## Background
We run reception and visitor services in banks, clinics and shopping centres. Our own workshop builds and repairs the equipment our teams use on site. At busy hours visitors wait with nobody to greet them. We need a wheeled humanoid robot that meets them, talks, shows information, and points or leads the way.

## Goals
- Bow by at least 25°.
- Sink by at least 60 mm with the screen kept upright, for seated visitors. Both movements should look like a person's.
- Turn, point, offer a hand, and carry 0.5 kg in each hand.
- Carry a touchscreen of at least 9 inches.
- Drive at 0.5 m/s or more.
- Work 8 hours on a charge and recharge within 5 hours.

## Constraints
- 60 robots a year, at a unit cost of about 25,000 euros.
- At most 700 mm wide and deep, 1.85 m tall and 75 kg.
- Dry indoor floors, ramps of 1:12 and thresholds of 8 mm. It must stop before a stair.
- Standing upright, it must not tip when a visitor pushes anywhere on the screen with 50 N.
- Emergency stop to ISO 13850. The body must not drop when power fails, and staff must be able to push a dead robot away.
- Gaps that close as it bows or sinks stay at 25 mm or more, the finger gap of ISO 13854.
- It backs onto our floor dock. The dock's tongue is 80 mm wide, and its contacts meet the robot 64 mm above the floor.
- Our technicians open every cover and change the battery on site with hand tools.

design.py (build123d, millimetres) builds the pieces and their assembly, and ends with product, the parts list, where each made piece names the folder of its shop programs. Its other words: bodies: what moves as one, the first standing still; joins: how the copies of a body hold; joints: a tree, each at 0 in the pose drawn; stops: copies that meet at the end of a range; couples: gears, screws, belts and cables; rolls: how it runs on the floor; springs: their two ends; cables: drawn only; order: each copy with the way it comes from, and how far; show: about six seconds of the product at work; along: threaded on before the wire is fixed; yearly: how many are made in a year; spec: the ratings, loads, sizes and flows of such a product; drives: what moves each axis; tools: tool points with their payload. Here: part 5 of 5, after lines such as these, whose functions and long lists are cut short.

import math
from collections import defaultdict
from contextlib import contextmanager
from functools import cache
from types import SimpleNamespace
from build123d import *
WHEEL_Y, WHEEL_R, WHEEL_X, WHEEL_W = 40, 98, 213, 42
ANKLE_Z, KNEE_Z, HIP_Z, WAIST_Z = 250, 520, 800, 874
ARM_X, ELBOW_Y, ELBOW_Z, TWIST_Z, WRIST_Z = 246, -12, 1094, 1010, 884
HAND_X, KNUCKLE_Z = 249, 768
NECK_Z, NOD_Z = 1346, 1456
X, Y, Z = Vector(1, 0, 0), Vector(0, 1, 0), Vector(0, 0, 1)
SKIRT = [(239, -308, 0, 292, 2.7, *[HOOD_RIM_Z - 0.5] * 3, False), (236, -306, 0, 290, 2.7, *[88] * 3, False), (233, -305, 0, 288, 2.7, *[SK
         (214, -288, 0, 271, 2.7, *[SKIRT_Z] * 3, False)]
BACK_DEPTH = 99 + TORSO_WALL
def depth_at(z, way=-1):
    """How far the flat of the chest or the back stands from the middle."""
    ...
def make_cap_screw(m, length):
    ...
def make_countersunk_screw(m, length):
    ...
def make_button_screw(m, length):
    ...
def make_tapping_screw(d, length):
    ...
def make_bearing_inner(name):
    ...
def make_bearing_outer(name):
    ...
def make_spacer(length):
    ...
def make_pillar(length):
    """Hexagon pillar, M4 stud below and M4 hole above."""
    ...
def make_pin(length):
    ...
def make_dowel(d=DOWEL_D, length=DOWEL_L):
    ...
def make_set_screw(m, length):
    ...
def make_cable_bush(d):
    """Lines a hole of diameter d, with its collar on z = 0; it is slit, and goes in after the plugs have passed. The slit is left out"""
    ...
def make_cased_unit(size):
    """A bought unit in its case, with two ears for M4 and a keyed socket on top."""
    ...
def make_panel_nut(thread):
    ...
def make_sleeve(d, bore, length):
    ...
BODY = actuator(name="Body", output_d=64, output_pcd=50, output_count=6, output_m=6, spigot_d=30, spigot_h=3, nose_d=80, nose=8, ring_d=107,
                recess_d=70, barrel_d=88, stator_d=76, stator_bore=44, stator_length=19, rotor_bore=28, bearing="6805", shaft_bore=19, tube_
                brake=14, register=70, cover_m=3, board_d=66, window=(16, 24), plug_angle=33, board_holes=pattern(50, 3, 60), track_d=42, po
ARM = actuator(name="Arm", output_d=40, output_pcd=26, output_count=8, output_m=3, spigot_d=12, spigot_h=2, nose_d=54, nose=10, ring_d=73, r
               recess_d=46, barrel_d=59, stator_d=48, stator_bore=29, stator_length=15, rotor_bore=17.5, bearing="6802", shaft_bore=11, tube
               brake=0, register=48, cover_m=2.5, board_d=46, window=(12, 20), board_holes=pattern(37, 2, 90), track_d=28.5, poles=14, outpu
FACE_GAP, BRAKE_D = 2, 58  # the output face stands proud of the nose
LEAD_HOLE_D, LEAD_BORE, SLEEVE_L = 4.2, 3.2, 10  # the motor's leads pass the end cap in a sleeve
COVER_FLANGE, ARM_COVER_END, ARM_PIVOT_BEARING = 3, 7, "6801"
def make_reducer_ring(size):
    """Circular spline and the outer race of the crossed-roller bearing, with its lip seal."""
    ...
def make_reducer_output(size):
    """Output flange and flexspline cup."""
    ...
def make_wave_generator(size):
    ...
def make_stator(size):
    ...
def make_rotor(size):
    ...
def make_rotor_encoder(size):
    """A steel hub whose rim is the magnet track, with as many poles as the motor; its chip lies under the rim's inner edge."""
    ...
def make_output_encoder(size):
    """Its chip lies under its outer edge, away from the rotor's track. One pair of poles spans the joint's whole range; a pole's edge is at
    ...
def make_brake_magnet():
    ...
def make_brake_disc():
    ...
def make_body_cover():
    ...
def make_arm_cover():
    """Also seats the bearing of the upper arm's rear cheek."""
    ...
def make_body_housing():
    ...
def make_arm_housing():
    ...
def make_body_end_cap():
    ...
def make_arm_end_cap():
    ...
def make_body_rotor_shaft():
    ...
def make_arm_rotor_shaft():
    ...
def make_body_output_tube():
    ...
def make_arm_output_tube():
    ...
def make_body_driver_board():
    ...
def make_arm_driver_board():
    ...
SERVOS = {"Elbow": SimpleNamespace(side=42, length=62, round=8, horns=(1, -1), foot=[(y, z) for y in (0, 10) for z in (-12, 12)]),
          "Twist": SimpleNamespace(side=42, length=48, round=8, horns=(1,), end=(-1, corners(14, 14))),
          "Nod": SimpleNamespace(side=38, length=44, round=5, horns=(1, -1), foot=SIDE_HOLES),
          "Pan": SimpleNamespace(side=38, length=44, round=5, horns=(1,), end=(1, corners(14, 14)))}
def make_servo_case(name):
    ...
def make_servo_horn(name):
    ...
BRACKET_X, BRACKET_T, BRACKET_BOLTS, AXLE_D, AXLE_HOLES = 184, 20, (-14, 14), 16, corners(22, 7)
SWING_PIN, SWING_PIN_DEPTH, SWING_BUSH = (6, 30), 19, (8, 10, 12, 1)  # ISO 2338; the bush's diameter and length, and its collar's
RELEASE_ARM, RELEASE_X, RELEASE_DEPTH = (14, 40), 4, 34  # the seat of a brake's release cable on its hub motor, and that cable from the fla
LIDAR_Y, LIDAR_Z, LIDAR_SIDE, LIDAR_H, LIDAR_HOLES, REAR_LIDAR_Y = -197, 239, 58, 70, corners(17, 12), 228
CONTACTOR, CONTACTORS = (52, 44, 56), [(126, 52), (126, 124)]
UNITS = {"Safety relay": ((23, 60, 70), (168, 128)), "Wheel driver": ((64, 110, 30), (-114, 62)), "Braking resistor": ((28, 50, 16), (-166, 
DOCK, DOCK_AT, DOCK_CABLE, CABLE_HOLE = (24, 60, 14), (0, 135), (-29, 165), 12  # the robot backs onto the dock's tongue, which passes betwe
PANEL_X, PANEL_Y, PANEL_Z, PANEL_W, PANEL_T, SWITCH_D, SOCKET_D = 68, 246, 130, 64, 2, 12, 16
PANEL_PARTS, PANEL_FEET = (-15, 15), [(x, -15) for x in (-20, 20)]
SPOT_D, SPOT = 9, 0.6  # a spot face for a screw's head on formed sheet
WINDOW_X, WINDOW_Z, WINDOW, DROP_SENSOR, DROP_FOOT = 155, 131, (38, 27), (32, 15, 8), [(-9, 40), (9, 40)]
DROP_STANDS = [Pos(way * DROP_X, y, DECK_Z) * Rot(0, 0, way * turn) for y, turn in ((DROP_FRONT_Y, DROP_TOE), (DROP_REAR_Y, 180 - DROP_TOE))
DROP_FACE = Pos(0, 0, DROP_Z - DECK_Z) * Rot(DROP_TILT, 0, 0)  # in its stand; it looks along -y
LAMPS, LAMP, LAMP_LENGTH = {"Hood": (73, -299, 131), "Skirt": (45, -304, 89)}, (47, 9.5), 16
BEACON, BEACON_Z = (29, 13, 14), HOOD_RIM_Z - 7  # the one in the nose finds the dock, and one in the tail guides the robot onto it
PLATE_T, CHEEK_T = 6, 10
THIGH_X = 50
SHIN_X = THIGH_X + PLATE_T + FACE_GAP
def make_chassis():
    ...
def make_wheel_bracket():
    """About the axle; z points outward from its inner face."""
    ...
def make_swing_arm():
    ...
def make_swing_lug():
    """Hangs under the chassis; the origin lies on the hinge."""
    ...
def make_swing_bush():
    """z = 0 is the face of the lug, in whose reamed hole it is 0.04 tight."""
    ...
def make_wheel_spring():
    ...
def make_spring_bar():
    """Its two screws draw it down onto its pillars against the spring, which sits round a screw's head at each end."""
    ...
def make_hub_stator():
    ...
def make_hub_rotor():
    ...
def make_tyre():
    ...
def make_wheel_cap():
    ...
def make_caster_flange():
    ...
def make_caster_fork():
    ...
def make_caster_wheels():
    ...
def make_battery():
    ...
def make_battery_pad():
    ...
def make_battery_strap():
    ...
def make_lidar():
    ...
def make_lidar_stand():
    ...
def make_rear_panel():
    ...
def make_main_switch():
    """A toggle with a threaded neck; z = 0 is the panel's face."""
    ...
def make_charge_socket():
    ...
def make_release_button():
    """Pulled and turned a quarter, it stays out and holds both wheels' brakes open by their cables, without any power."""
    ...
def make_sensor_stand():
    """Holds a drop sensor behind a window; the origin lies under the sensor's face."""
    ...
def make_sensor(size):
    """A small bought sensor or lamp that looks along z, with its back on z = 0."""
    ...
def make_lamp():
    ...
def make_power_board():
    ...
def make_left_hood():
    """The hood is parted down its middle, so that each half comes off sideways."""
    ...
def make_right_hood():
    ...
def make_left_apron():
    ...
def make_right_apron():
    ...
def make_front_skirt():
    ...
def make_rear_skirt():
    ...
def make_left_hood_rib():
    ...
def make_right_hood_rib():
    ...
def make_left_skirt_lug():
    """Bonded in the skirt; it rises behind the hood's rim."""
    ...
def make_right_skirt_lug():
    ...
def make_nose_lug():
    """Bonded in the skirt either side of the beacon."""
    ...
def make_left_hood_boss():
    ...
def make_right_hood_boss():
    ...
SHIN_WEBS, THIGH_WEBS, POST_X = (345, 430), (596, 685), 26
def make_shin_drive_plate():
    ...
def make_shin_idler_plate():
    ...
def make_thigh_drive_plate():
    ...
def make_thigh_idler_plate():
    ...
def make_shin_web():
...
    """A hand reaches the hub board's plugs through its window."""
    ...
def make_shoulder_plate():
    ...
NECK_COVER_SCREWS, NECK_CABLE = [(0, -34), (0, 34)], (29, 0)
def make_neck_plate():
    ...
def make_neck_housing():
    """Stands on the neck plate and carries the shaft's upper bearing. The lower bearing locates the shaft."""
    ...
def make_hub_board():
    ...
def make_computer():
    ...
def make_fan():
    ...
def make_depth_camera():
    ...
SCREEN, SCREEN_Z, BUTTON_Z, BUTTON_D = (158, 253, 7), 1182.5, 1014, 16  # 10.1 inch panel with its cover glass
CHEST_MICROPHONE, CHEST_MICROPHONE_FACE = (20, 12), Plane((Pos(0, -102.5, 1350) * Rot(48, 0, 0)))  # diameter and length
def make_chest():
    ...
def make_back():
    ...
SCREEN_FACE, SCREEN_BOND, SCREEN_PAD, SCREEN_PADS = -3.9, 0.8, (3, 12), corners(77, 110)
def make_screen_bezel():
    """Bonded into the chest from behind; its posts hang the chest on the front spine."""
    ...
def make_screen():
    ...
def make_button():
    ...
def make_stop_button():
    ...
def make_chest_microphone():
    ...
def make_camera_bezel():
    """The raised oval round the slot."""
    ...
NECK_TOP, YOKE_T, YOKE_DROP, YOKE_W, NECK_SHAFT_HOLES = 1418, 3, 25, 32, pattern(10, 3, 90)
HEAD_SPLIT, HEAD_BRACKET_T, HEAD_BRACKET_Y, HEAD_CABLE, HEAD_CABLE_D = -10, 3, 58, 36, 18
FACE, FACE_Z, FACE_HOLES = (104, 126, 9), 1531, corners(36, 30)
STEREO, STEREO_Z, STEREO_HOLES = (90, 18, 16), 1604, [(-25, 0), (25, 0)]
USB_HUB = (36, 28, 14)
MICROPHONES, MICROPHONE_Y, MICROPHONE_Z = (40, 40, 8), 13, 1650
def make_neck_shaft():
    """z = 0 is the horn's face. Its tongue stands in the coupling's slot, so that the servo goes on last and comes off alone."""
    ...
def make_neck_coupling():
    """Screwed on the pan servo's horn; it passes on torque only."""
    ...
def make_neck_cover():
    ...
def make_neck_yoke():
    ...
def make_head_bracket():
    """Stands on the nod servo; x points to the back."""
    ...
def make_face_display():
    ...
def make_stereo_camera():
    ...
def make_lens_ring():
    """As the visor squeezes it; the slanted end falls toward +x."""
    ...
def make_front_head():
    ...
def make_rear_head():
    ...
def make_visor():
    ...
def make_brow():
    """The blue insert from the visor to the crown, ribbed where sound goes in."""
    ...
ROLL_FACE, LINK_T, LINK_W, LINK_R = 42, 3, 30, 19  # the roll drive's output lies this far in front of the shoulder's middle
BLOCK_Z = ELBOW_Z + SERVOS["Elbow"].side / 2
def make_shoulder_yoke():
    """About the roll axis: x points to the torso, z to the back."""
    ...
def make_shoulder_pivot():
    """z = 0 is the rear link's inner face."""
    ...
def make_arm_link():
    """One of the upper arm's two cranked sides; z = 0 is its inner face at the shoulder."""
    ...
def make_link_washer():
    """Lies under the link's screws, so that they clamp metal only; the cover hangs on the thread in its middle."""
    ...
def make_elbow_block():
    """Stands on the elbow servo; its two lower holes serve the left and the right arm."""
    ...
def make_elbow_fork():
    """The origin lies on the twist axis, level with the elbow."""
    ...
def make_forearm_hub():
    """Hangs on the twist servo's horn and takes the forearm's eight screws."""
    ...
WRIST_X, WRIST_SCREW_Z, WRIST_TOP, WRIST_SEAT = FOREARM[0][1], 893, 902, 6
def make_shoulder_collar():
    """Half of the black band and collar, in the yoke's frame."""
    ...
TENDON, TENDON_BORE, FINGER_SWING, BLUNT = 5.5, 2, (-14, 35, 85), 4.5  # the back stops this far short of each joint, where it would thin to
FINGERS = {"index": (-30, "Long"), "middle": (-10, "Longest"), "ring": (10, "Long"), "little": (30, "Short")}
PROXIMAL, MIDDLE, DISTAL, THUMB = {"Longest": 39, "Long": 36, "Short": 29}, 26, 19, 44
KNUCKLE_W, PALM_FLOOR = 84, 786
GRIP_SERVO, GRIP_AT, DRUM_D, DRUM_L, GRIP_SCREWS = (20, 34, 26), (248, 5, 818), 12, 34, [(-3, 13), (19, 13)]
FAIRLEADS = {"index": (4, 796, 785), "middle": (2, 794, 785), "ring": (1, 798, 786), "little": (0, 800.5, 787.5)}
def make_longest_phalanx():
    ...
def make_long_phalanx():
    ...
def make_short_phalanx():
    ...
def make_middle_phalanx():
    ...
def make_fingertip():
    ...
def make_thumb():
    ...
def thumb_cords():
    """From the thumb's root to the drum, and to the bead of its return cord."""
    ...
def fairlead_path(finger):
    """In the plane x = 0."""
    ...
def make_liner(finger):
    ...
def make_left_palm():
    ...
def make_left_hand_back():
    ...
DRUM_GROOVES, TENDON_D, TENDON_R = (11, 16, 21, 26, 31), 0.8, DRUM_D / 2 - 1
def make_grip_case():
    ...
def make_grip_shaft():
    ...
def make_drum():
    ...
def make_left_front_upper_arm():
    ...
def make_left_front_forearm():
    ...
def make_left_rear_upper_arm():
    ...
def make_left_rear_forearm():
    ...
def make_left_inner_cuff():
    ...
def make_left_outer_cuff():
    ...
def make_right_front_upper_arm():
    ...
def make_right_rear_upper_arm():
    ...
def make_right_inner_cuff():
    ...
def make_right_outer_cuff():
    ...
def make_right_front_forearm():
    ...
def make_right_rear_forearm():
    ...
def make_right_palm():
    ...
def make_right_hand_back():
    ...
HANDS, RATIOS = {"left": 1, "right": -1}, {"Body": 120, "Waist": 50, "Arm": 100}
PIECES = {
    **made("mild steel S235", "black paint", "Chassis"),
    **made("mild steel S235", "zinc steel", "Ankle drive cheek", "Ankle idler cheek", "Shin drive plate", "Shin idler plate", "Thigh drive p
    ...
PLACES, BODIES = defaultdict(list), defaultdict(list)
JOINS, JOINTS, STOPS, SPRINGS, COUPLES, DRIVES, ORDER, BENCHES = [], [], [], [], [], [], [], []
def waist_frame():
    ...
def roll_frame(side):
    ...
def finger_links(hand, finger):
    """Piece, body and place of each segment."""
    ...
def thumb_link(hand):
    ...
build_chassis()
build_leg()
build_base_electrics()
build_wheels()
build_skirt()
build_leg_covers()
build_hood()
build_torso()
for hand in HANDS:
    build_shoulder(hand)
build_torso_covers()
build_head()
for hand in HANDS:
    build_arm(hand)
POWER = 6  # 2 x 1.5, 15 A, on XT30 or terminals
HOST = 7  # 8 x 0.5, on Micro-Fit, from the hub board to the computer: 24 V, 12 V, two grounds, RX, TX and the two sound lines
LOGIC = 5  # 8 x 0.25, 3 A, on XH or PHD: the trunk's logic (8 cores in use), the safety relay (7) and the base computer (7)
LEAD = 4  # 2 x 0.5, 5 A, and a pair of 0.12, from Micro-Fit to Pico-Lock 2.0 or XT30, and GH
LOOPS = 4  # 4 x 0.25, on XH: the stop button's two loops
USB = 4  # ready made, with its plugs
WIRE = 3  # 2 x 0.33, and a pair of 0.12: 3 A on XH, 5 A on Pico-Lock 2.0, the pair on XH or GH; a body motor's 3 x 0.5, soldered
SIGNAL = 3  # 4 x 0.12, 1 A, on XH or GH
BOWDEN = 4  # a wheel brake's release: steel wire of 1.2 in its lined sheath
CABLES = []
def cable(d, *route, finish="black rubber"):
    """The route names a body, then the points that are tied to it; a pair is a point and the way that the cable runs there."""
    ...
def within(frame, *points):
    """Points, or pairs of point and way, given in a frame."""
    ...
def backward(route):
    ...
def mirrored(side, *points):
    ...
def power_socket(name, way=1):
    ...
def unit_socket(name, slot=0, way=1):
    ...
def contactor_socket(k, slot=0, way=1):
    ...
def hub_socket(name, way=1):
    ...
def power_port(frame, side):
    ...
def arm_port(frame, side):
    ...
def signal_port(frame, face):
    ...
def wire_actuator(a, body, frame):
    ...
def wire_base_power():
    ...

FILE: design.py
def wire_base_signals():
    release, reset = (x + PANEL_X for x in PANEL_PARTS)
    cable(LOGIC, "base", power_socket("relay"), ((170, -70, 150), Y), ((172, 90, 170), Y), unit_socket("Safety relay", 3, -1))
    cable(WIRE, "base", unit_socket("Safety relay", -4), ((150, 92, 166), (-0.3, -1, 0)), contactor_socket(0, 0, -1))
    cable(WIRE, "base", unit_socket("Safety relay", -1), ((150, 126, 164), -X), contactor_socket(1, 7, -1))
    cable(WIRE, "base", ((reset, PANEL_Y - 24, PANEL_Z), -Y), (110, 190, 146), ((156, 146, 166), (0.7, -1, 0)), unit_socket("Safety relay", 1, -1))
    knob = lambda x: ((release + x, PANEL_Y - RELEASE_DEPTH, PANEL_Z + 2), Y)
    for side, way_home in ((1, [(150, 134, 206), (76, 166, 168)]), (-1, [((-130, 146, 206), (1, 0.3, -0.1)), ((-10, 168, 182), (1, 0, -0.2)), (40, 180, 150)])):
        x = side * (BRACKET_X + BRACKET_T + RELEASE_X)
        cable(BOWDEN, "swing arm", ((x, WHEEL_Y, WHEEL_R + RELEASE_ARM[1]), Z), "base", ((x, 56, 196), (-side * 0.1, 0.8, 1)), (side * 190, 100, 214), *way_home, knob(side * 2.2))
    cable(SIGNAL, "base", ((release, PANEL_Y - RELEASE_DEPTH, PANEL_Z - 2.5), -Y), ((10, 162, 128), -X), ((-60, 157, 128), (-1, -0.1, 0)), ((-100, 96, 130), (-0.3, -1, 0)), unit_socket("Wheel driver", 8, -1))
    cable(LOGIC, "base", power_socket("computer"), (98, -128, 150), (66, -116, 179), ((0, -112, 178), -X), (-70, -112, 178), (-104, -102, 146), unit_socket("Base computer", 18, -1))
    cable(WIRE, "base", unit_socket("Base computer", -7), ((-130, -64, 126), Y), ((-118, 30, 132), Y), unit_socket("Wheel driver", -2, -1))
    cable(LEAD, "base", unit_socket("Base computer", 11), (-106, -124, 136), (-50, -138, 188), (-10, LIDAR_Y + 16, 210), ((0, LIDAR_Y, LIDAR_Z), Z))
    cable(LEAD, "base", unit_socket("Base computer", -11), ((-136, -56, 160), Y), ((-122, 110, 164), Y), (-104, 178, 112), (-60, 208, 100), ((-LIDAR_SIDE / 2, REAR_LIDAR_Y - 10, 100), X))
    eyes = [within(frame * DROP_FACE, ((0, DROP_SENSOR[2], 0), Y)) for frame in DROP_STANDS]
    cable(WIRE, "base", *eyes[0], ((-134, -150, 140), Y), unit_socket("Base computer", -3.5, -1))
    cable(WIRE, "base", *eyes[1], ((118, -206, 146), -X), ((40, -228, 110), -X), ((-10, -228, 108), -X), (-66, -206, 112), (-108, -140, 122), unit_socket("Base computer", 7, -1))
    cable(WIRE, "base", *eyes[2], ((-150, 150, 160), -Y), ((-156, 10, 166), -Y), ((-152, -56, 154), -Y), unit_socket("Base computer", -19, -1))
    cable(WIRE, "base", *eyes[3], ((110, 198, 156), -X), ((0, 197, 166), -X), ((-100, 196, 160), (-1, -0.4, 0)), ((-141, 150, 164), -Y), ((-146, -56, 164), -Y), unit_socket("Base computer", -15, -1))
    lamps = [Vector(side * x, y + LAMP_LENGTH, z) for shell, side in (("Hood", 1), ("Skirt", 1), ("Skirt", -1), ("Hood", -1)) for x, y, z in [LAMPS[shell]]]
    cable(WIRE, "base", power_socket("lamps"), (118, -160, 122), (88, -240, 130), (lamps[0] + X * 6, -Y))
    for a, b in zip(lamps, lamps[1:]):
        cable(WIRE, "base", (a - X * 6, Y), (a + b) / 2 + Y * (16 if a.Z == b.Z else 44), (b + X * 6, -Y))  # the hood's lamps have slack to reach their plugs
    cable(WIRE, "base", ((0, SKIRT[0][1] + BEACON[2], BEACON_Z), Y), (-30, -250, 104), (-114, -150, 134), unit_socket("Base computer", 3.5, -1))
    cable(WIRE, "base", ((0, SKIRT[0][3] - BEACON[2], BEACON_Z), -Y), ((-18, 265, 100), -X), ((-32.5, 248, 94), -Y), ((-50, 194, 94), (-1, -0.8, 0)), ((-79, 100, 94), -Y), ((-79, -20, 110), -Y),
          ((-104, -66, 132), (-0.7, -1, 0)), unit_socket("Base computer", 0, -1))


def wire_leg():
    ankle, knee, hip = (pitch_axis(x + PLATE_T + FACE_GAP, 0, z) for x, z in ((SHIN_X, ANKLE_Z), (THIGH_X, KNEE_Z), (THIGH_X, HIP_Z)))
    for body, frame in (("shin", ankle), ("thigh", knee), ("thigh", hip), ("torso", waist_frame())):
        wire_actuator(BODY, body, frame)
    # The trunk's two cables pass each pitch joint on the inside of its fold, so that they bow as the leg bends. Their plugs, 10 x 5, go through the waist's bore one after the other.
    for name, d, x, y in (("trunk", POWER, 3, 0), ("trunk logic", LOGIC, -3, -7)):
        cable(d, "base", power_socket(name), (146 + x, -68 + y, 160), (100, -76 + y, 192), ((30, -76 + y, 186), -X), (x - 14, -68 + y / 2, 204), "shin", ((x - 21, -44, 290), (0, 0.6, 1)),
              ((x - 16, -10, SHIN_WEBS[0]), Z), ((x - 16, -16, SHIN_WEBS[1] - 10), Z), "thigh", (x - 22, 26, 478), ((x - 22, 48, KNEE_Z), Z), (x - 18, 32, 560), ((x - 10, 12, THIGH_WEBS[0]), Z),
              ((x - 2, -16, THIGH_WEBS[1]), Z), (x, -80, 764), "pelvis", ((x, -34, 846), (0, 1, 0.25)), ((x, 0, WAIST_Z + 4), Z), "torso", ((x, 0, WAIST_Z + BODY.room + 4), Z), (x * 1.6, 2, 1050),
              hub_socket(name, -1), finish="grey rubber")
    cable(POWER, "base", power_socket("leg"), (120, -50, 160), (98, 10, 190), ((60, 84, 196), -X), ((-6, 84, 190), -X), "shin", *backward(power_port(ankle, -1)))
    cable(SIGNAL, "base", power_socket("leg signals"), (112, -70, 150), (90, 10, 180), ((60, 92, 180), -X), ((0, 94, 180), -X), ((-20, 82, 216), (-0.2, -0.5, 1)), "shin", *backward(signal_port(ankle, -1)))
    cable(POWER, "shin", *power_port(ankle, 1), ((-33, 34, 300), (0, -0.3, 1)), ((-31, 14, SHIN_WEBS[0]), Z), ((-32, -16, SHIN_WEBS[1] - 10), Z), "thigh", ((-41, 36, 483), (0, 0.2, 1)),
          *backward(power_port(knee, -1)))
    cable(SIGNAL, "shin", *signal_port(ankle, 1), ((-26, 48, 272), Z), (-26, 38, 310), ((-25, 16, SHIN_WEBS[0]), Z), ((-25, -16, SHIN_WEBS[1] - 10), Z), "thigh", (-32, 34, 478), ((-33, 46, 506), Z),
          *backward(signal_port(knee, -1)))
    cable(POWER, "thigh", *power_port(knee, 1), ((-40, 37, 556), (0.15, 0, 1)), ((-23, 22, THIGH_WEBS[0] + 4), (0.2, -0.1, 1)), ((-23, 22, THIGH_WEBS[1]), Z), ((-40, 37, 760), Z), *backward(power_port(hip, -1)))
    cable(SIGNAL, "thigh", *signal_port(knee, 1), ((-34, 46, 536), Z), (-28, 38, 564), ((-17, 24, THIGH_WEBS[0]), Z), ((-17, 24, THIGH_WEBS[1]), Z), ((-33, 48, 784), Z), *backward(signal_port(hip, -1)))
    # The sensor's lead hangs in a loop behind the front thigh, so that it is plugged in with that cover 150 off.
    cable(SIGNAL, "thigh", *signal_port(hip, 1), ((-41, 49, 816), Z), ((-41, 0, 850), -Y), ((-41, -52, 790), -Z), ((-41, -68, 650), -Z), ((-18, -70, 626), X), ((4, -72, 650), Z), ((2, -80, 690), Z),
          ((0, EYE_PAD_Y + THIGH_SENSOR[2], EYES[0][1]), -Y))


def wire_torso():
    rear, pan = SPINE_Y + SPINE_T, NECK_Z - NECK_SPACER - SERVOS["Pan"].length
    computer = lambda x, z: ((x, rear, COMPUTER_Z + z), -Y)
    cable(LEAD, "torso", *power_port(waist_frame(), -1), ((42, 27, 992), Z), (38, 0, 1064), hub_socket("waist", -1))
    cable(SIGNAL, "torso", *signal_port(waist_frame(), 1), ((50, 0, 992), Z), (44, -10, 1066), hub_socket("waist", -1))
    cable(HOST, "torso", hub_socket("computer"), *backward([computer(16, -20)]))
    cable(USB, "torso", computer(-16, 10), (-15, 6, 1176), ((-6, -50, 1212), -Y), ((0, 15 - depth_at(1210) - SCREEN_FACE, 1210), -Y))
    cable(USB, "torso", computer(-16, -20), (-16, 6, 1072), ((-16, -48, 1020), (0, -1, -1)), ((-16, -74, SLOT_Z + DEPTH_CAMERA[1] / 2), -Z))
    cable(WIRE, "torso", hub_socket("chest"), ((-42, -22, 1086), -Z), (-24, -30, 1022), ((0, 23 - depth_at(BUTTON_Z), BUTTON_Z + 1), -Y))
    cable(WIRE, "torso", computer(-16, 22), (-20, 10, 1200), (-10, -40, 1270), ((-4, -66, 1300), Z), (CHEST_MICROPHONE_FACE.offset(-CHEST_MICROPHONE[1]).origin, CHEST_MICROPHONE_FACE.z_dir))
    # The stop button's lead hangs in a loop between the spines, which draws out through the rear one's window, so that it is plugged in with the back 130 off.
    cable(LOOPS, "torso", hub_socket("stop"), ((-7, -8, 1140), -Z), ((-5, -8, 1100), -Z), ((-4, 14, 1078), Y), ((-2, 36, 1100), Z), ((0, 38, 1262), Z), ((0, BACK_DEPTH - SPOT - 38, STOP_Z), Y),
          finish="red rubber")
    for hand, side in HANDS.items():
        cable(WIRE, "torso", hub_socket(f"{hand} speaker"), *mirrored(side, (22, 20, 1190), ((9, 52, 1226), Y), ((SPEAKERS[0][0] - SPEAKER[0] / 2, 70, 1238), X)))
        cable(WIRE, "torso", hub_socket("fans"), *mirrored(side, ((18, 50, 1050), (0, 1, -0.3)), ((24, 64, FANS[0][1] + FAN / 2), -Z)))
    cable(WIRE, "torso", hub_socket("neck"), (10, -12, 1200), ((8, -8, pan), Z))
    nod, display = NOD_Z + SERVOS["Nod"].side / 2, -HEAD_BRACKET_Y

    def up_the_neck(x):
        return [((x, NECK_CABLE[0], NECK_Z), Z), ((x, NECK_CABLE[0], NECK_Z + CROSS_T), Z), (x, 22, 1386), (x, 13, 1403), ((x, 13.2, NECK_TOP - 2), (0, 0.25, 1)), "neck", (x, 22, 1433)]

    cable(WIRE, "torso", ((-8, SERVOS["Pan"].side / 2, pan + 4), (0, 1, -0.6)), ((6, 40, pan - 8), X), ((24, 40, pan + 14), Z), *up_the_neck(2.5), "head", ((2.5, 31, NOD_Z - 4), Z), ((2.5, SERVOS["Nod"].side / 2, NOD_Z + 8), -Y))
    usb = lambda x, way=1: ((x, HEAD_BRACKET_Y - HEAD_BRACKET_T - USB_HUB[2] + 5, FACE_Z), Y * -way)
    cable(USB, "torso", computer(14, 20), (12, 22, 1200), (-16, 36, 1280), *up_the_neck(-2.5), "head", ((-3, HEAD_CABLE, nod), Z), ((-6, 25, 1514), Z), usb(-6, -1))
    cable(WIRE, "head", usb(6), ((0, display, FACE_Z - 10), -Y))
    cable(WIRE, "head", usb(2), (0, -16, 1570), ((0, display, STEREO_Z), -Y))
    cable(WIRE, "head", usb(-1.5), ((-4, 20, 1560), Z), ((0, MICROPHONE_Y, MICROPHONE_Z - MICROPHONES[2]), Z))

def wire_arm(hand):
    side, shoulder, arm, fore = HANDS[hand], f"{hand} shoulder", f"{hand} upper arm", f"{hand} forearm"
    pitch, roll, elbow, twist = pitch_frame(side), roll_frame(side), SERVOS["Elbow"].length / 2, SERVOS["Twist"].side / 2
    wire_actuator(ARM, "torso", pitch)
    wire_actuator(ARM, shoulder, roll)
    cable(WIRE, "torso", hub_socket(f"{hand} shoulder"), *mirrored(side, (54, 30, 1206)), *within(pitch, ((44, -5, ARM.port - 18), Z)), *backward(arm_port(pitch, -1)))
    # The arm's lead has two small plugs, 7.5 x 2 and 4 x 4, which go through the pitch drive's bore one after the other.
    cable(LEAD, "torso", hub_socket(f"{hand} arm"), *mirrored(side, (38, -12, 1212)), *within(pitch, ((0, 0, -ARM.room - ARM_COVER_END), Z), ((0, 0, -ARM.ring), Z)), shoulder, *within(pitch, ((0, 0, 5), Z)),
          *within(roll, ((36, side * 3.5, ARM.port / 2 - ROLL_FACE / 2 - 1), (-0.35, side * 0.15, -1))), *backward(arm_port(roll, side)))
    turn = [(out * r + Z * (ARM.port - dz), out.cross(Z) * side) for r, a, dz in ((38, 38, 4), (37, 70, 6), (36, 182, 6), (38, 225, 6)) for out in [X.rotate(Axis.Z, -side * a)]]
    cable(WIRE, shoulder, *arm_port(roll, -side), *within(roll, *turn[:2]), arm, *within(roll, *turn[2:]),
          *mirrored(side, (212, 16, 1240), (224, -4, 1170), ((ARM_X - 19, -8, BLOCK_Z + 12), -Z), ((ARM_X - 19, -8, BLOCK_Z), -Z)))
    # The twist servo's lead leaves the elbow servo's end along the axis and hangs in the cuff's cheek, outside the fork, so that the elbow only sways it.
    cable(WIRE, arm, *mirrored(side, ((ARM_X - elbow, ELBOW_Y + 16, ELBOW_Z + 16), -X)), f"{hand} cuff",
          *mirrored(side, ((ARM_X - 43, ELBOW_Y + 4, 1058), (0.1, 0.1, -1)), ((ARM_X - twist, 0, 1035), X)))
    cable(WIRE, f"{hand} cuff", *mirrored(side, ((ARM_X - twist, 0, 1022), -X), ((ARM_X - 36, 0, 1008), -Z)), fore,
          *mirrored(side, ((ARM_X - 29, 0, 984), -Z), ((ARM_X - 8, 22, 966), X), ((ARM_X + 22, 0, 956), -Y), (ARM_X + 2, -18, 940), ((WRIST_X, 0, WRIST_TOP), -Z), ((GRIP_AT[0], 10, GRIP_AT[2] + GRIP_SERVO[1] - 9), -Z)))


def string_hand(hand):
    """Each tendon runs from its groove in the drum through its liner and down the palm side of a finger; an elastic cord down its back opens it. The fingers' tendons are braided nylon
    that breaks at 450 N, and whose stretch evens out their pull. A finger that is held stalls the servo, which is set to its rated torque: 160 N at most on that one cord.
    The thumb's tendon is elastic, and steadies what they press on the palm. Cords end in crimped beads."""
    side, fore, drum, (x, y, z) = HANDS[hand], f"{hand} forearm", f"{hand} drum", GRIP_AT
    for finger, (v, size) in FINGERS.items():
        path = fairlead_path(finger)
        liner = [(path @ t + X * (HAND_X - TENDON), path % t) for t in (k / 8 for k in range(9))]
        for way, finish in ((-1, "white plastic"), (1, "black rubber")):
            u, route = way * TENDON, []
            for (_, body, place), length in zip(finger_links(hand, finger), (PROXIMAL[size] - 9, MIDDLE - 9, 15)):
                route += [body, *within(place, *[((u, 0, 0), -Z)] * (way > 0), ((u, 0, -9), -Z), ((u, 0, -length), -Z))]
            tangent = (x - TENDON_R, y - DRUM_GROOVES[FAIRLEADS[finger][0]], z)
            start = [drum, *mirrored(side, (tangent, -Z)), fore, *mirrored(side, *liner)] if way < 0 else [fore, *mirrored(side, ((HAND_X + u, v, PALM_FLOOR + 1), -Z))]
            cable(TENDON_D, *start, *mirrored(side, ((HAND_X + u, v, KNUCKLE_Z + 9), -Z)), *route, finish=finish)
    _, body, place = thumb_link(hand)
    for (root, end), way in zip(thumb_cords(), (1, -1)):
        start = [drum, *mirrored(side, ((x, end.Y, end.Z), -X))] if way > 0 else []
        cable(TENDON_D, *start, fore, *mirrored(side, (end, root - end), (root + (end - root).normalized() * 3, root - end)),
              body, *within(place, ((way * TENDON, 0, -1), -Z), ((way * TENDON, 0, -15), -Z)))


wire_base_power()
wire_base_signals()
wire_leg()
wire_torso()
for hand in HANDS:
    wire_arm(hand)
    string_hand(hand)


if __name__ == "__main__":
    assembly = Compound(children=[
        PLACES["Chassis"][0] * make_chassis(),  # Chassis-1
        *[place * piece for piece in [make_wheel_bracket()] for place in PLACES["Wheel bracket"]],  # Wheel bracket
        *[place * piece for piece in [make_wheel_cap()] for place in PLACES["Wheel cap"]],  # Wheel cap
        PLACES["Swing arm"][0] * make_swing_arm(),  # Swing arm-1
        *[place * piece for piece in [make_swing_lug()] for place in PLACES["Swing lug"]],  # Swing lug
        *[place * piece for piece in [make_wheel_spring()] for place in PLACES["Wheel spring"]],  # Wheel spring
        *[place * piece for piece in [make_spring_bar()] for place in PLACES["Spring bar"]],  # Spring bar
        PLACES["Ankle drive cheek"][0] * make_ankle_drive_cheek(),  # Ankle drive cheek-1
        PLACES["Shin drive plate"][0] * make_shin_drive_plate(),  # Shin drive plate-1
        *[place * piece for piece in [make_body_housing()] for place in PLACES["Body housing"]],  # Body housing
        *[place * piece for piece in [make_body_rotor_shaft()] for place in PLACES["Body rotor shaft"]],  # Body rotor shaft
        *[place * piece for piece in [make_body_end_cap()] for place in PLACES["Body end cap"]],  # Body end cap
        *[place * piece for piece in [make_body_output_tube()] for place in PLACES["Body output tube"]],  # Body output tube
        *[place * piece for piece in [make_body_driver_board()] for place in PLACES["Body driver board"]],  # Body driver board
        *[place * piece for piece in [make_body_cover()] for place in PLACES["Body cover"]],  # Body cover
        *[place * piece for piece in [make_shin_web()] for place in PLACES["Shin web"]],  # Shin web
        PLACES["Thigh drive plate"][0] * make_thigh_drive_plate(),  # Thigh drive plate-1
        *[place * piece for piece in [make_thigh_web()] for place in PLACES["Thigh web"]],  # Thigh web
        PLACES["Thigh idler plate"][0] * make_thigh_idler_plate(),  # Thigh idler plate-1
        PLACES["Shin idler plate"][0] * make_shin_idler_plate(),  # Shin idler plate-1
        PLACES["Knee pivot"][0] * make_knee_pivot(),  # Knee pivot-1
        PLACES["Ankle idler cheek"][0] * make_ankle_idler_cheek(),  # Ankle idler cheek-1
        *[place * piece for piece in [make_cheek_pivot()] for place in PLACES["Cheek pivot"]],  # Cheek pivot
        PLACES["Hip drive cheek"][0] * make_hip_drive_cheek(),  # Hip drive cheek-1
        PLACES["Hip idler cheek"][0] * make_hip_idler_cheek(),  # Hip idler cheek-1
        PLACES["Hip top"][0] * make_hip_top(),  # Hip top-1
        PLACES["Front ankle cover"][0] * make_front_ankle_cover(),  # Front ankle cover-1
        PLACES["Rear ankle cover"][0] * make_rear_ankle_cover(),  # Rear ankle cover-1
        PLACES["Battery strap"][0] * make_battery_strap(),  # Battery strap-1
        PLACES["Power board"][0] * make_power_board(),  # Power board-1
        PLACES["Lidar stand"][0] * make_lidar_stand(),  # Lidar stand-1
        *[place * piece for piece in [make_rear_panel()] for place in PLACES["Rear panel"]],  # Rear panel
        *[place * piece for piece in [make_sensor_stand()] for place in PLACES["Sensor stand"]],  # Sensor stand
        PLACES["Front skirt"][0] * make_front_skirt(),  # Front skirt-1
        PLACES["Rear skirt"][0] * make_rear_skirt(),  # Rear skirt-1
        PLACES["Left skirt lug"][0] * make_left_skirt_lug(),  # Left skirt lug-1
        PLACES["Right skirt lug"][0] * make_right_skirt_lug(),  # Right skirt lug-1
        PLACES["Nose lug"][0] * make_nose_lug(),  # Nose lug-1
        PLACES["Left hood"][0] * make_left_hood(),  # Left hood-1
        PLACES["Right hood"][0] * make_right_hood(),  # Right hood-1
        PLACES["Left apron"][0] * make_left_apron(),  # Left apron-1
        PLACES["Right apron"][0] * make_right_apron(),  # Right apron-1
        PLACES["Left hood rib"][0] * make_left_hood_rib(),  # Left hood rib-1
        PLACES["Right hood rib"][0] * make_right_hood_rib(),  # Right hood rib-1
        PLACES["Left hood boss"][0] * make_left_hood_boss(),  # Left hood boss-1
        PLACES["Right hood boss"][0] * make_right_hood_boss(),  # Right hood boss-1
        PLACES["Front knee cover"][0] * make_front_knee_cover(),  # Front knee cover-1
        PLACES["Rear knee cover"][0] * make_rear_knee_cover(),  # Rear knee cover-1
        PLACES["Rear pelvis"][0] * make_rear_pelvis(),  # Rear pelvis-1
        PLACES["Front pelvis"][0] * make_front_pelvis(),  # Front pelvis-1
        *[place * piece for piece in [make_waist_ring()] for place in PLACES["Waist ring"]],  # Waist ring
        PLACES["Rear shin"][0] * make_rear_shin(),  # Rear shin-1
        PLACES["Front shin"][0] * make_front_shin(),  # Front shin-1
        PLACES["Shin trim"][0] * make_shin_trim(),  # Shin trim-1
        PLACES["Rear thigh"][0] * make_rear_thigh(),  # Rear thigh-1
        PLACES["Front thigh"][0] * make_front_thigh(),  # Front thigh-1
        PLACES["Thigh trim"][0] * make_thigh_trim(),  # Thigh trim-1
        PLACES["Waist plate"][0] * make_waist_plate(),  # Waist plate-1
        PLACES["Front spine"][0] * make_front_spine(),  # Front spine-1
        PLACES["Hub board"][0] * make_hub_board(),  # Hub board-1
        *[place * piece for piece in [make_spine_brace()] for place in PLACES["Spine brace"]],  # Spine brace
        *[place * piece for piece in [make_shoulder_plate()] for place in PLACES["Shoulder plate"]],  # Shoulder plate
        *[place * piece for piece in [make_arm_housing()] for place in PLACES["Arm housing"]],  # Arm housing
        *[place * piece for piece in [make_arm_rotor_shaft()] for place in PLACES["Arm rotor shaft"]],  # Arm rotor shaft
        *[place * piece for piece in [make_arm_end_cap()] for place in PLACES["Arm end cap"]],  # Arm end cap
        *[place * piece for piece in [make_arm_output_tube()] for place in PLACES["Arm output tube"]],  # Arm output tube
        *[place * piece for piece in [make_arm_driver_board()] for place in PLACES["Arm driver board"]],  # Arm driver board
        *[place * piece for piece in [make_arm_cover()] for place in PLACES["Arm cover"]],  # Arm cover
        PLACES["Neck shaft"][0] * make_neck_shaft(),  # Neck shaft-1
        PLACES["Neck coupling"][0] * make_neck_coupling(),  # Neck coupling-1
        PLACES["Neck plate"][0] * make_neck_plate(),  # Neck plate-1
        PLACES["Neck housing"][0] * make_neck_housing(),  # Neck housing-1
        PLACES["Neck cover"][0] * make_neck_cover(),  # Neck cover-1
        PLACES["Rear spine"][0] * make_rear_spine(),  # Rear spine-1
        *[place * piece for piece in [make_shoulder_yoke()] for place in PLACES["Shoulder yoke"]],  # Shoulder yoke
        *[place * piece for piece in [make_shoulder_collar()] for place in PLACES["Shoulder collar"]],  # Shoulder collar
        *[place * piece for piece in [make_shoulder_pivot()] for place in PLACES["Shoulder pivot"]],  # Shoulder pivot
        PLACES["Chest"][0] * make_chest(),  # Chest-1
        PLACES["Screen bezel"][0] * make_screen_bezel(),  # Screen bezel-1
        PLACES["Camera bezel"][0] * make_camera_bezel(),  # Camera bezel-1
        PLACES["Back"][0] * make_back(),  # Back-1
        PLACES["Neck yoke"][0] * make_neck_yoke(),  # Neck yoke-1
        PLACES["Head bracket"][0] * make_head_bracket(),  # Head bracket-1
        PLACES["Rear head"][0] * make_rear_head(),  # Rear head-1
        PLACES["Front head"][0] * make_front_head(),  # Front head-1
        PLACES["Visor"][0] * make_visor(),  # Visor-1
        PLACES["Brow"][0] * make_brow(),  # Brow-1
        *[place * piece for piece in [make_arm_link()] for place in PLACES["Arm link"]],  # Arm link
        *[place * piece for piece in [make_link_washer()] for place in PLACES["Link washer"]],  # Link washer
        *[place * piece for piece in [make_elbow_block()] for place in PLACES["Elbow block"]],  # Elbow block
        *[place * piece for piece in [make_elbow_fork()] for place in PLACES["Elbow fork"]],  # Elbow fork
        *[place * piece for piece in [make_forearm_hub()] for place in PLACES["Forearm hub"]],  # Forearm hub
        PLACES["Left front upper arm"][0] * make_left_front_upper_arm(),  # Left front upper arm-1
        PLACES["Left rear upper arm"][0] * make_left_rear_upper_arm(),  # Left rear upper arm-1
        PLACES["Left outer cuff"][0] * make_left_outer_cuff(),  # Left outer cuff-1
        PLACES["Left inner cuff"][0] * make_left_inner_cuff(),  # Left inner cuff-1
        PLACES["Left palm"][0] * make_left_palm(),  # Left palm-1
        *[place * piece for piece in [make_drum()] for place in PLACES["Drum"]],  # Drum
        *[place * piece for piece in [make_long_phalanx()] for place in PLACES["Long phalanx"]],  # Long phalanx
        *[place * piece for piece in [make_middle_phalanx()] for place in PLACES["Middle phalanx"]],  # Middle phalanx
        *[place * piece for piece in [make_fingertip()] for place in PLACES["Fingertip"]],  # Fingertip
        *[place * piece for piece in [make_longest_phalanx()] for place in PLACES["Longest phalanx"]],  # Longest phalanx
        *[place * piece for piece in [make_short_phalanx()] for place in PLACES["Short phalanx"]],  # Short phalanx
        *[place * piece for piece in [make_thumb()] for place in PLACES["Thumb"]],  # Thumb
        PLACES["Left hand back"][0] * make_left_hand_back(),  # Left hand back-1
        PLACES["Left front forearm"][0] * make_left_front_forearm(),  # Left front forearm-1
        PLACES["Left rear forearm"][0] * make_left_rear_forearm(),  # Left rear forearm-1
        PLACES["Right front upper arm"][0] * make_right_front_upper_arm(),  # Right front upper arm-1
        PLACES["Right rear upper arm"][0] * make_right_rear_upper_arm(),  # Right rear upper arm-1
        PLACES["Right outer cuff"][0] * make_right_outer_cuff(),  # Right outer cuff-1
        PLACES["Right inner cuff"][0] * make_right_inner_cuff(),  # Right inner cuff-1
        PLACES["Right palm"][0] * make_right_palm(),  # Right palm-1
        PLACES["Right hand back"][0] * make_right_hand_back(),  # Right hand back-1
        PLACES["Right front forearm"][0] * make_right_front_forearm(),  # Right front forearm-1
        PLACES["Right rear forearm"][0] * make_right_rear_forearm(),  # Right rear forearm-1
        PLACES["Caster flange"][0] * make_caster_flange(),  # Caster flange-1
        PLACES["Caster fork"][0] * make_caster_fork(),  # Caster fork-1
        PLACES["Caster wheels"][0] * make_caster_wheels(),  # Caster wheels-1
        *[place * piece for piece in [make_caster_flange()] for place in PLACES["Rear caster flange"]],  # Rear caster flange
        *[place * piece for piece in [make_caster_fork()] for place in PLACES["Rear caster fork"]],  # Rear caster fork
        *[place * piece for piece in [make_caster_wheels()] for place in PLACES["Rear caster wheels"]],  # Rear caster wheels
        *[place * piece for piece in [make_hub_stator()] for place in PLACES["Hub stator"]],  # Hub stator
        *[place * piece for piece in [make_hub_rotor()] for place in PLACES["Hub rotor"]],  # Hub rotor
        *[place * piece for piece in [make_tyre()] for place in PLACES["Tyre"]],  # Tyre
        PLACES["Dock contacts"][0] * make_cased_unit(DOCK),  # Dock contacts-1
        *[place * piece for piece in [make_sensor(DROP_SENSOR)] for place in PLACES["Drop sensor"]],  # Drop sensor
        *[place * piece for piece in [make_stator("Body")] for place in PLACES["Body stator"]],  # Body stator
        *[place * piece for piece in [make_rotor("Body")] for place in PLACES["Body rotor"]],  # Body rotor
        *[place * piece for piece in [make_sleeve(LEAD_HOLE_D, LEAD_BORE, SLEEVE_L)] for place in PLACES["Lead sleeve"]],  # Lead sleeve
        *[place * piece for piece in [make_brake_magnet()] for place in PLACES["Brake magnet"]],  # Brake magnet
        *[place * piece for piece in [make_brake_disc()] for place in PLACES["Brake disc"]],  # Brake disc
        *[place * piece for piece in [make_rotor_encoder("Body")] for place in PLACES["Body rotor encoder"]],  # Body rotor encoder
        *[place * piece for piece in [make_reducer_ring("Body")] for place in PLACES["Body reducer ring"]],  # Body reducer ring
        *[place * piece for piece in [make_reducer_output("Body")] for place in PLACES["Body reducer output"]],  # Body reducer output
        *[place * piece for piece in [make_wave_generator("Body")] for place in PLACES["Body wave generator"]],  # Body wave generator
        *[place * piece for piece in [make_output_encoder("Body")] for place in PLACES["Body output encoder"]],  # Body output encoder
        PLACES["Waist reducer ring"][0] * make_reducer_ring("Body"),  # Waist reducer ring-1
        PLACES["Waist reducer output"][0] * make_reducer_output("Body"),  # Waist reducer output-1
        PLACES["Waist wave generator"][0] * make_wave_generator("Body"),  # Waist wave generator-1
        PLACES["Battery pad"][0] * make_battery_pad(),  # Battery pad-1
        PLACES["Battery"][0] * make_battery(),  # Battery-1
        *[place * piece for piece in [make_cased_unit(CONTACTOR)] for place in PLACES["Contactor"]],  # Contactor
        PLACES["Safety relay"][0] * make_cased_unit(UNITS["Safety relay"][0]),  # Safety relay-1
        PLACES["Braking resistor"][0] * make_cased_unit(UNITS["Braking resistor"][0]),  # Braking resistor-1
        PLACES["Wheel driver"][0] * make_cased_unit(UNITS["Wheel driver"][0]),  # Wheel driver-1
        PLACES["Base computer"][0] * make_cased_unit(UNITS["Base computer"][0]),  # Base computer-1
        *[place * piece for piece in [make_lidar()] for place in PLACES["Lidar"]],  # Lidar
        PLACES["Main switch"][0] * make_main_switch(),  # Main switch-1
        PLACES["Charge socket"][0] * make_charge_socket(),  # Charge socket-1
        PLACES["Release button"][0] * make_release_button(),  # Release button-1
        *[place * piece for piece in [make_lamp()] for place in PLACES["Lamp"]],  # Lamp
        *[place * piece for piece in [make_sensor(BEACON)] for place in PLACES["Beacon"]],  # Beacon
        PLACES["Thigh sensor"][0] * make_sensor(THIGH_SENSOR),  # Thigh sensor-1
        PLACES["Depth camera"][0] * make_depth_camera(),  # Depth camera-1
        *[place * piece for piece in [make_stator("Arm")] for place in PLACES["Arm stator"]],  # Arm stator
        *[place * piece for piece in [make_rotor("Arm")] for place in PLACES["Arm rotor"]],  # Arm rotor
        *[place * piece for piece in [make_rotor_encoder("Arm")] for place in PLACES["Arm rotor encoder"]],  # Arm rotor encoder
        *[place * piece for piece in [make_reducer_ring("Arm")] for place in PLACES["Arm reducer ring"]],  # Arm reducer ring
        *[place * piece for piece in [make_reducer_output("Arm")] for place in PLACES["Arm reducer output"]],  # Arm reducer output
        *[place * piece for piece in [make_wave_generator("Arm")] for place in PLACES["Arm wave generator"]],  # Arm wave generator
        *[place * piece for piece in [make_output_encoder("Arm")] for place in PLACES["Arm output encoder"]],  # Arm output encoder
        PLACES["Pan servo case"][0] * make_servo_case("Pan"),  # Pan servo case-1
        PLACES["Pan servo horn"][0] * make_servo_horn("Pan"),  # Pan servo horn-1
        PLACES["Computer"][0] * make_computer(),  # Computer-1
        *[place * piece for piece in [make_fan()] for place in PLACES["Fan"]],  # Fan
        *[place * piece for piece in [make_cased_unit(SPEAKER)] for place in PLACES["Speaker"]],  # Speaker
        PLACES["Touchscreen"][0] * make_screen(),  # Touchscreen-1
        *[place * piece for piece in [make_button()] for place in PLACES["Button"]],  # Button
        PLACES["Chest microphone"][0] * make_chest_microphone(),  # Chest microphone-1
        PLACES["Stop button"][0] * make_stop_button(),  # Stop button-1
        PLACES["Nod servo case"][0] * make_servo_case("Nod"),  # Nod servo case-1
        PLACES["Nod servo horn"][0] * make_servo_horn("Nod"),  # Nod servo horn-1
        PLACES["Face display"][0] * make_face_display(),  # Face display-1
        PLACES["Stereo camera"][0] * make_stereo_camera(),  # Stereo camera-1
        *[place * piece for piece in [make_lens_ring()] for place in PLACES["Lens ring"]],  # Lens ring
        PLACES["Microphones"][0] * make_sensor(MICROPHONES),  # Microphones-1
        PLACES["USB hub"][0] * make_cased_unit(USB_HUB),  # USB hub-1
        *[place * piece for piece in [make_servo_case("Elbow")] for place in PLACES["Elbow servo case"]],  # Elbow servo case
        *[place * piece for piece in [make_servo_horn("Elbow")] for place in PLACES["Elbow servo horn"]],  # Elbow servo horn
        *[place * piece for piece in [make_servo_case("Twist")] for place in PLACES["Twist servo case"]],  # Twist servo case
        *[place * piece for piece in [make_servo_horn("Twist")] for place in PLACES["Twist servo horn"]],  # Twist servo horn
        *[place * piece for piece in [make_grip_case()] for place in PLACES["Grip servo case"]],  # Grip servo case
        *[place * piece for piece in [make_grip_shaft()] for place in PLACES["Grip servo shaft"]],  # Grip servo shaft
        *[place * piece for piece in [make_liner("index")] for place in PLACES["Index liner"]],  # Index liner
        *[place * piece for piece in [make_liner("middle")] for place in PLACES["Middle liner"]],  # Middle liner
        *[place * piece for piece in [make_liner("ring")] for place in PLACES["Ring liner"]],  # Ring liner
        *[place * piece for piece in [make_liner("little")] for place in PLACES["Little liner"]],  # Little liner
        *[place * piece for piece in [make_cable_bush(12)] for place in PLACES["Cable bush 12"]],  # Cable bush 12
        *[place * piece for piece in [make_bearing_inner("6805")] for place in PLACES["Bearing 6805 inner"]],  # Bearing 6805 inner
        *[place * piece for piece in [make_bearing_outer("6805")] for place in PLACES["Bearing 6805 outer"]],  # Bearing 6805 outer
        *[place * piece for piece in [make_spacer(8)] for place in PLACES["Spacer 8"]],  # Spacer 8
        *[place * piece for piece in [make_bearing_inner("6803")] for place in PLACES["Bearing 6803 inner"]],  # Bearing 6803 inner
        *[place * piece for piece in [make_bearing_outer("6803")] for place in PLACES["Bearing 6803 outer"]],  # Bearing 6803 outer
        PLACES["Cable bush 15"][0] * make_cable_bush(15),  # Cable bush 15-1
        *[place * piece for piece in [make_panel_nut(12)] for place in PLACES["Panel nut M12"]],  # Panel nut M12
        *[place * piece for piece in [make_panel_nut(16)] for place in PLACES["Panel nut M16"]],  # Panel nut M16
        *[place * piece for piece in [make_pillar(100)] for place in PLACES["Pillar 100"]],  # Pillar 100
        *[place * piece for piece in [make_spacer(12)] for place in PLACES["Spacer 12"]],  # Spacer 12
        *[place * piece for piece in [make_bearing_inner("6802")] for place in PLACES["Bearing 6802 inner"]],  # Bearing 6802 inner
        *[place * piece for piece in [make_bearing_outer("6802")] for place in PLACES["Bearing 6802 outer"]],  # Bearing 6802 outer
        *[place * piece for piece in [make_pillar(45)] for place in PLACES["Pillar 45"]],  # Pillar 45
        *[place * piece for piece in [make_bearing_inner("6801")] for place in PLACES["Bearing 6801 inner"]],  # Bearing 6801 inner
        *[place * piece for piece in [make_bearing_outer("6801")] for place in PLACES["Bearing 6801 outer"]],  # Bearing 6801 outer
        PLACES["Panel nut M22"][0] * make_panel_nut(22),  # Panel nut M22-1
        PLACES["Cable bush 18"][0] * make_cable_bush(18),  # Cable bush 18-1
        *[place * piece for piece in [make_cable_bush(21)] for place in PLACES["Cable bush 21"]],  # Cable bush 21
        *[place * piece for piece in [make_pin(16)] for place in PLACES["Pin 16"]],  # Pin 16
        *[place * piece for piece in [make_pin(80)] for place in PLACES["Pin 80"]],  # Pin 80
        *[place * piece for piece in [make_dowel()] for place in PLACES["Dowel"]],  # Dowel
        *[place * piece for piece in [make_dowel(*SWING_PIN)] for place in PLACES["Swing pin"]],  # Swing pin
        *[place * piece for piece in [make_swing_bush()] for place in PLACES["Swing bush"]],  # Swing bush
        *[place * piece for piece in [make_set_screw(3, 4)] for place in PLACES["Set screw M3x4"]],  # Set screw M3x4
        *[place * piece for piece in [make_button_screw(3, 5)] for place in PLACES["Button screw M3x5"]],  # Button screw M3x5
        *[place * piece for piece in [make_button_screw(4, 10)] for place in PLACES["Button screw M4x10"]],  # Button screw M4x10
        *[place * piece for piece in [make_button_screw(4, 8)] for place in PLACES["Button screw M4x8"]],  # Button screw M4x8
        *[place * piece for piece in [make_cap_screw(2.5, 40)] for place in PLACES["Cap screw M2.5x40"]],  # Cap screw M2.5x40
        *[place * piece for piece in [make_cap_screw(2, 8)] for place in PLACES["Cap screw M2x8"]],  # Cap screw M2x8
        *[place * piece for piece in [make_cap_screw(3, 10)] for place in PLACES["Cap screw M3x10"]],  # Cap screw M3x10
        *[place * piece for piece in [make_cap_screw(3, 12)] for place in PLACES["Cap screw M3x12"]],  # Cap screw M3x12
        *[place * piece for piece in [make_cap_screw(3, 14)] for place in PLACES["Cap screw M3x14"]],  # Cap screw M3x14
        *[place * piece for piece in [make_cap_screw(3, 16)] for place in PLACES["Cap screw M3x16"]],  # Cap screw M3x16
        *[place * piece for piece in [make_cap_screw(3, 20)] for place in PLACES["Cap screw M3x20"]],  # Cap screw M3x20
        *[place * piece for piece in [make_cap_screw(3, 30)] for place in PLACES["Cap screw M3x30"]],  # Cap screw M3x30
        *[place * piece for piece in [make_cap_screw(3, 45)] for place in PLACES["Cap screw M3x45"]],  # Cap screw M3x45
        *[place * piece for piece in [make_cap_screw(3, 6)] for place in PLACES["Cap screw M3x6"]],  # Cap screw M3x6
        *[place * piece for piece in [make_cap_screw(3, 8)] for place in PLACES["Cap screw M3x8"]],  # Cap screw M3x8
        *[place * piece for piece in [make_cap_screw(4, 10)] for place in PLACES["Cap screw M4x10"]],  # Cap screw M4x10
        *[place * piece for piece in [make_cap_screw(4, 12)] for place in PLACES["Cap screw M4x12"]],  # Cap screw M4x12
        *[place * piece for piece in [make_cap_screw(4, 16)] for place in PLACES["Cap screw M4x16"]],  # Cap screw M4x16
        *[place * piece for piece in [make_cap_screw(4, 20)] for place in PLACES["Cap screw M4x20"]],  # Cap screw M4x20
        *[place * piece for piece in [make_cap_screw(4, 8)] for place in PLACES["Cap screw M4x8"]],  # Cap screw M4x8
        *[place * piece for piece in [make_cap_screw(5, 10)] for place in PLACES["Cap screw M5x10"]],  # Cap screw M5x10

        *[place * piece for piece in [make_cap_screw(5, 12)] for place in PLACES["Cap screw M5x12"]],  # Cap screw M5x12
        *[place * piece for piece in [make_cap_screw(5, 16)] for place in PLACES["Cap screw M5x16"]],  # Cap screw M5x16
        *[place * piece for piece in [make_cap_screw(5, 20)] for place in PLACES["Cap screw M5x20"]],  # Cap screw M5x20
        *[place * piece for piece in [make_cap_screw(5, 25)] for place in PLACES["Cap screw M5x25"]],  # Cap screw M5x25
        *[place * piece for piece in [make_cap_screw(5, 30)] for place in PLACES["Cap screw M5x30"]],  # Cap screw M5x30
        *[place * piece for piece in [make_cap_screw(6, 10)] for place in PLACES["Cap screw M6x10"]],  # Cap screw M6x10
        *[place * piece for piece in [make_cap_screw(8, 10)] for place in PLACES["Cap screw M8x10"]],  # Cap screw M8x10
        *[place * piece for piece in [make_countersunk_screw(3, 10)] for place in PLACES["Countersunk screw M3x10"]],  # Countersunk screw M3x10
        *[place * piece for piece in [make_countersunk_screw(3, 8)] for place in PLACES["Countersunk screw M3x8"]],  # Countersunk screw M3x8
        *[place * piece for piece in [make_countersunk_screw(5, 16)] for place in PLACES["Countersunk screw M5x16"]],  # Countersunk screw M5x16
        *[place * piece for piece in [make_countersunk_screw(6, 16)] for place in PLACES["Countersunk screw M6x16"]],  # Countersunk screw M6x16
        *[place * piece for piece in [make_countersunk_screw(6, 20)] for place in PLACES["Countersunk screw M6x20"]],  # Countersunk screw M6x20
        *[place * piece for piece in [make_countersunk_screw(6, 25)] for place in PLACES["Countersunk screw M6x25"]],  # Countersunk screw M6x25
        *[place * piece for piece in [make_tapping_screw(2.9, 13)] for place in PLACES["Tapping screw 2.9x13"]],  # Tapping screw 2.9x13
        *[place * piece for piece in [make_tapping_screw(2.9, 16)] for place in PLACES["Tapping screw 2.9x16"]],  # Tapping screw 2.9x16
        *[place * piece for piece in [make_tapping_screw(2.9, 19)] for place in PLACES["Tapping screw 2.9x19"]],  # Tapping screw 2.9x19
    ])

product = {
    "name": "Reception robot",
    "yearly": 60,
    "pieces": PIECES,
    "bodies": dict(BODIES),
    # Screws in metal are set with thread locker. Bearing journals are ground k5 and drawn at their nominal size
    "joins": JOINS,
    # Each range is that of the axis alone. The controller combines ankle, knee and hip so that the centre of mass stays between y = -60 and 10, starts the base at 0.5 m/s2,
    # and rolls an arm outward before it passes the head or twists beside the thigh. While the hip closes, its driver stops at 10 N m over what the torso's weight asks
    "joints": JOINTS,
    "stops": STOPS,
    "springs": SPRINGS,
    "couples": COUPLES,
    "drives": DRIVES,
    "tools": [{"on": f"{hand.title()} palm-1", "at": [side * (HAND_X - 30), 0, KNUCKLE_Z], "payload_kg": 0.5} for hand, side in HANDS.items()],
    "rolls": {"along": [0, -1, 0], "wheels": [[f"{hand} wheel", f"Tyre-{k}"] for k, hand in enumerate(HANDS, 1)] + [[f"caster wheels {k}", *BODIES[f"caster wheels {k}"]] for k in (1, 2, 3)]},
    # Supply rails:
    #   battery 22.2 V (25.2 V full), 40 Ah -> main switch -> 30 A fuse on the power board; the charging socket and the dock contacts, 10 A, feed its one-way port and are dead otherwise
    #   the two rails called 24 V are the battery's own 18 to 25.2 V, so no coil hangs straight on them: brakes, contactors and the safety relay are 12 V parts on regulated supplies,
    #     and the relay on each shoulder board has a 3 V coil on that board's 3.3 V
    #   24 V drives, from the battery through two contactors in series; the controller holds the sum to 28 A:
    #     20 A fuse -> wheel driver (2 x 10 A) -> hub motors, their encoders, and their brakes at a regulated 12 V (0.8 A); its chopper burns what any drive feeds back in the braking resistor
    #     15 A fuse, leg cable -> ankle, knee and hip boards in a chain: 11.4 A at rated torque with the brakes lifted, held to 15 A;
    #       each board drives its motor (8 A peak) and reads both encoders; it measures the rail and chops it to a mean of 12 V for its brake (0.9 A; 48% on a full battery, 71% at 17 V)
    #     15 A fuse, trunk -> hub board: 4 A fuse, waist board (3.5 A); 3 A fuses, each shoulder pitch board (2.5 A); 2 A fuse, the two neck servos;
    #       5 A fuses, each arm's chain of roll board, elbow, twist and grip servos (3.7 A rated, held to 5 A)
    #   24 V logic, 5 A fuse, always on: the converters; 1 A fuse, the leg's signal cable -> the thigh's sensor; 3 A fuse, the trunk's logic cable -> hub board, computer
    #   12 V, 3 A, on the power board, regulated down to a rail of 14 V: safety relay and contactors (0.5 A), base computer, lidars, lamps; on the hub board: fans, and the touchscreen by way of the computer
    #   5 V, 2 A, on the power board: drop and docking sensors (base computer); on the hub board: speakers
    #   5 V, 3 A, from the computer: depth camera, chest microphone, and up the neck the USB hub -> stereo camera, face and microphones
    #   one CAN bus joins base computer, hub board, driver boards and servos; it is terminated in the thigh's sensor and on the hub board
    #   stop circuit: safety relay -> trunk's logic cable -> hub board -> both contacts of the stop button, on loops of their own that it watches for shorts. It tells the base computer at once,
    #     which stops every axis under power, and opens both contactors after 0.5 s; then the six brakes close, and the arms' motors are shorted.
    #     Only the reset button on the rear panel closes them again, if both mirror contacts have closed
    #   the release button beside it locks out and holds the wheels' brakes open by two Bowden cables, also with a flat battery or a blown fuse; its switch bars the wheel driver meanwhile
    "cables": CABLES,
    "order": ORDER,
    "show": [{"move": {"roll": 300, "neck yaw": 25}, "seconds": 1.2},
             {"move": {"ankle": 18, "knee": 36, "hip": 32, "neck yaw": 0, "neck pitch": 12, "right shoulder pitch": 25, "right elbow": 45}, "seconds": 1.6},
             {"move": {"ankle": 0, "knee": 0, "hip": 0, "neck pitch": 0, "right shoulder pitch": 45, "right shoulder roll": 10, "right elbow": 65, "right twist": 20, "right grip": 200}, "seconds": 1.6},
             {"move": {"waist": 35, "neck yaw": 45, "right shoulder pitch": 0, "right shoulder roll": 0, "right elbow": 15, "right twist": 0, "right grip": 0,
                       "left shoulder pitch": 55, "left shoulder roll": 45, "left elbow": 35, "left twist": 60, "left grip": 55}, "seconds": 1.6},
             {"move": {"waist": 0, "neck yaw": 0, "right elbow": 0, "left shoulder pitch": 0, "left shoulder roll": 0, "left elbow": 0, "left twist": 0, "left grip": 0}, "seconds": 1.4}],
    "spec": {"size": [600, 600, 1660], "grams": 65000, "volts": 24, "run_hours": 8},
}
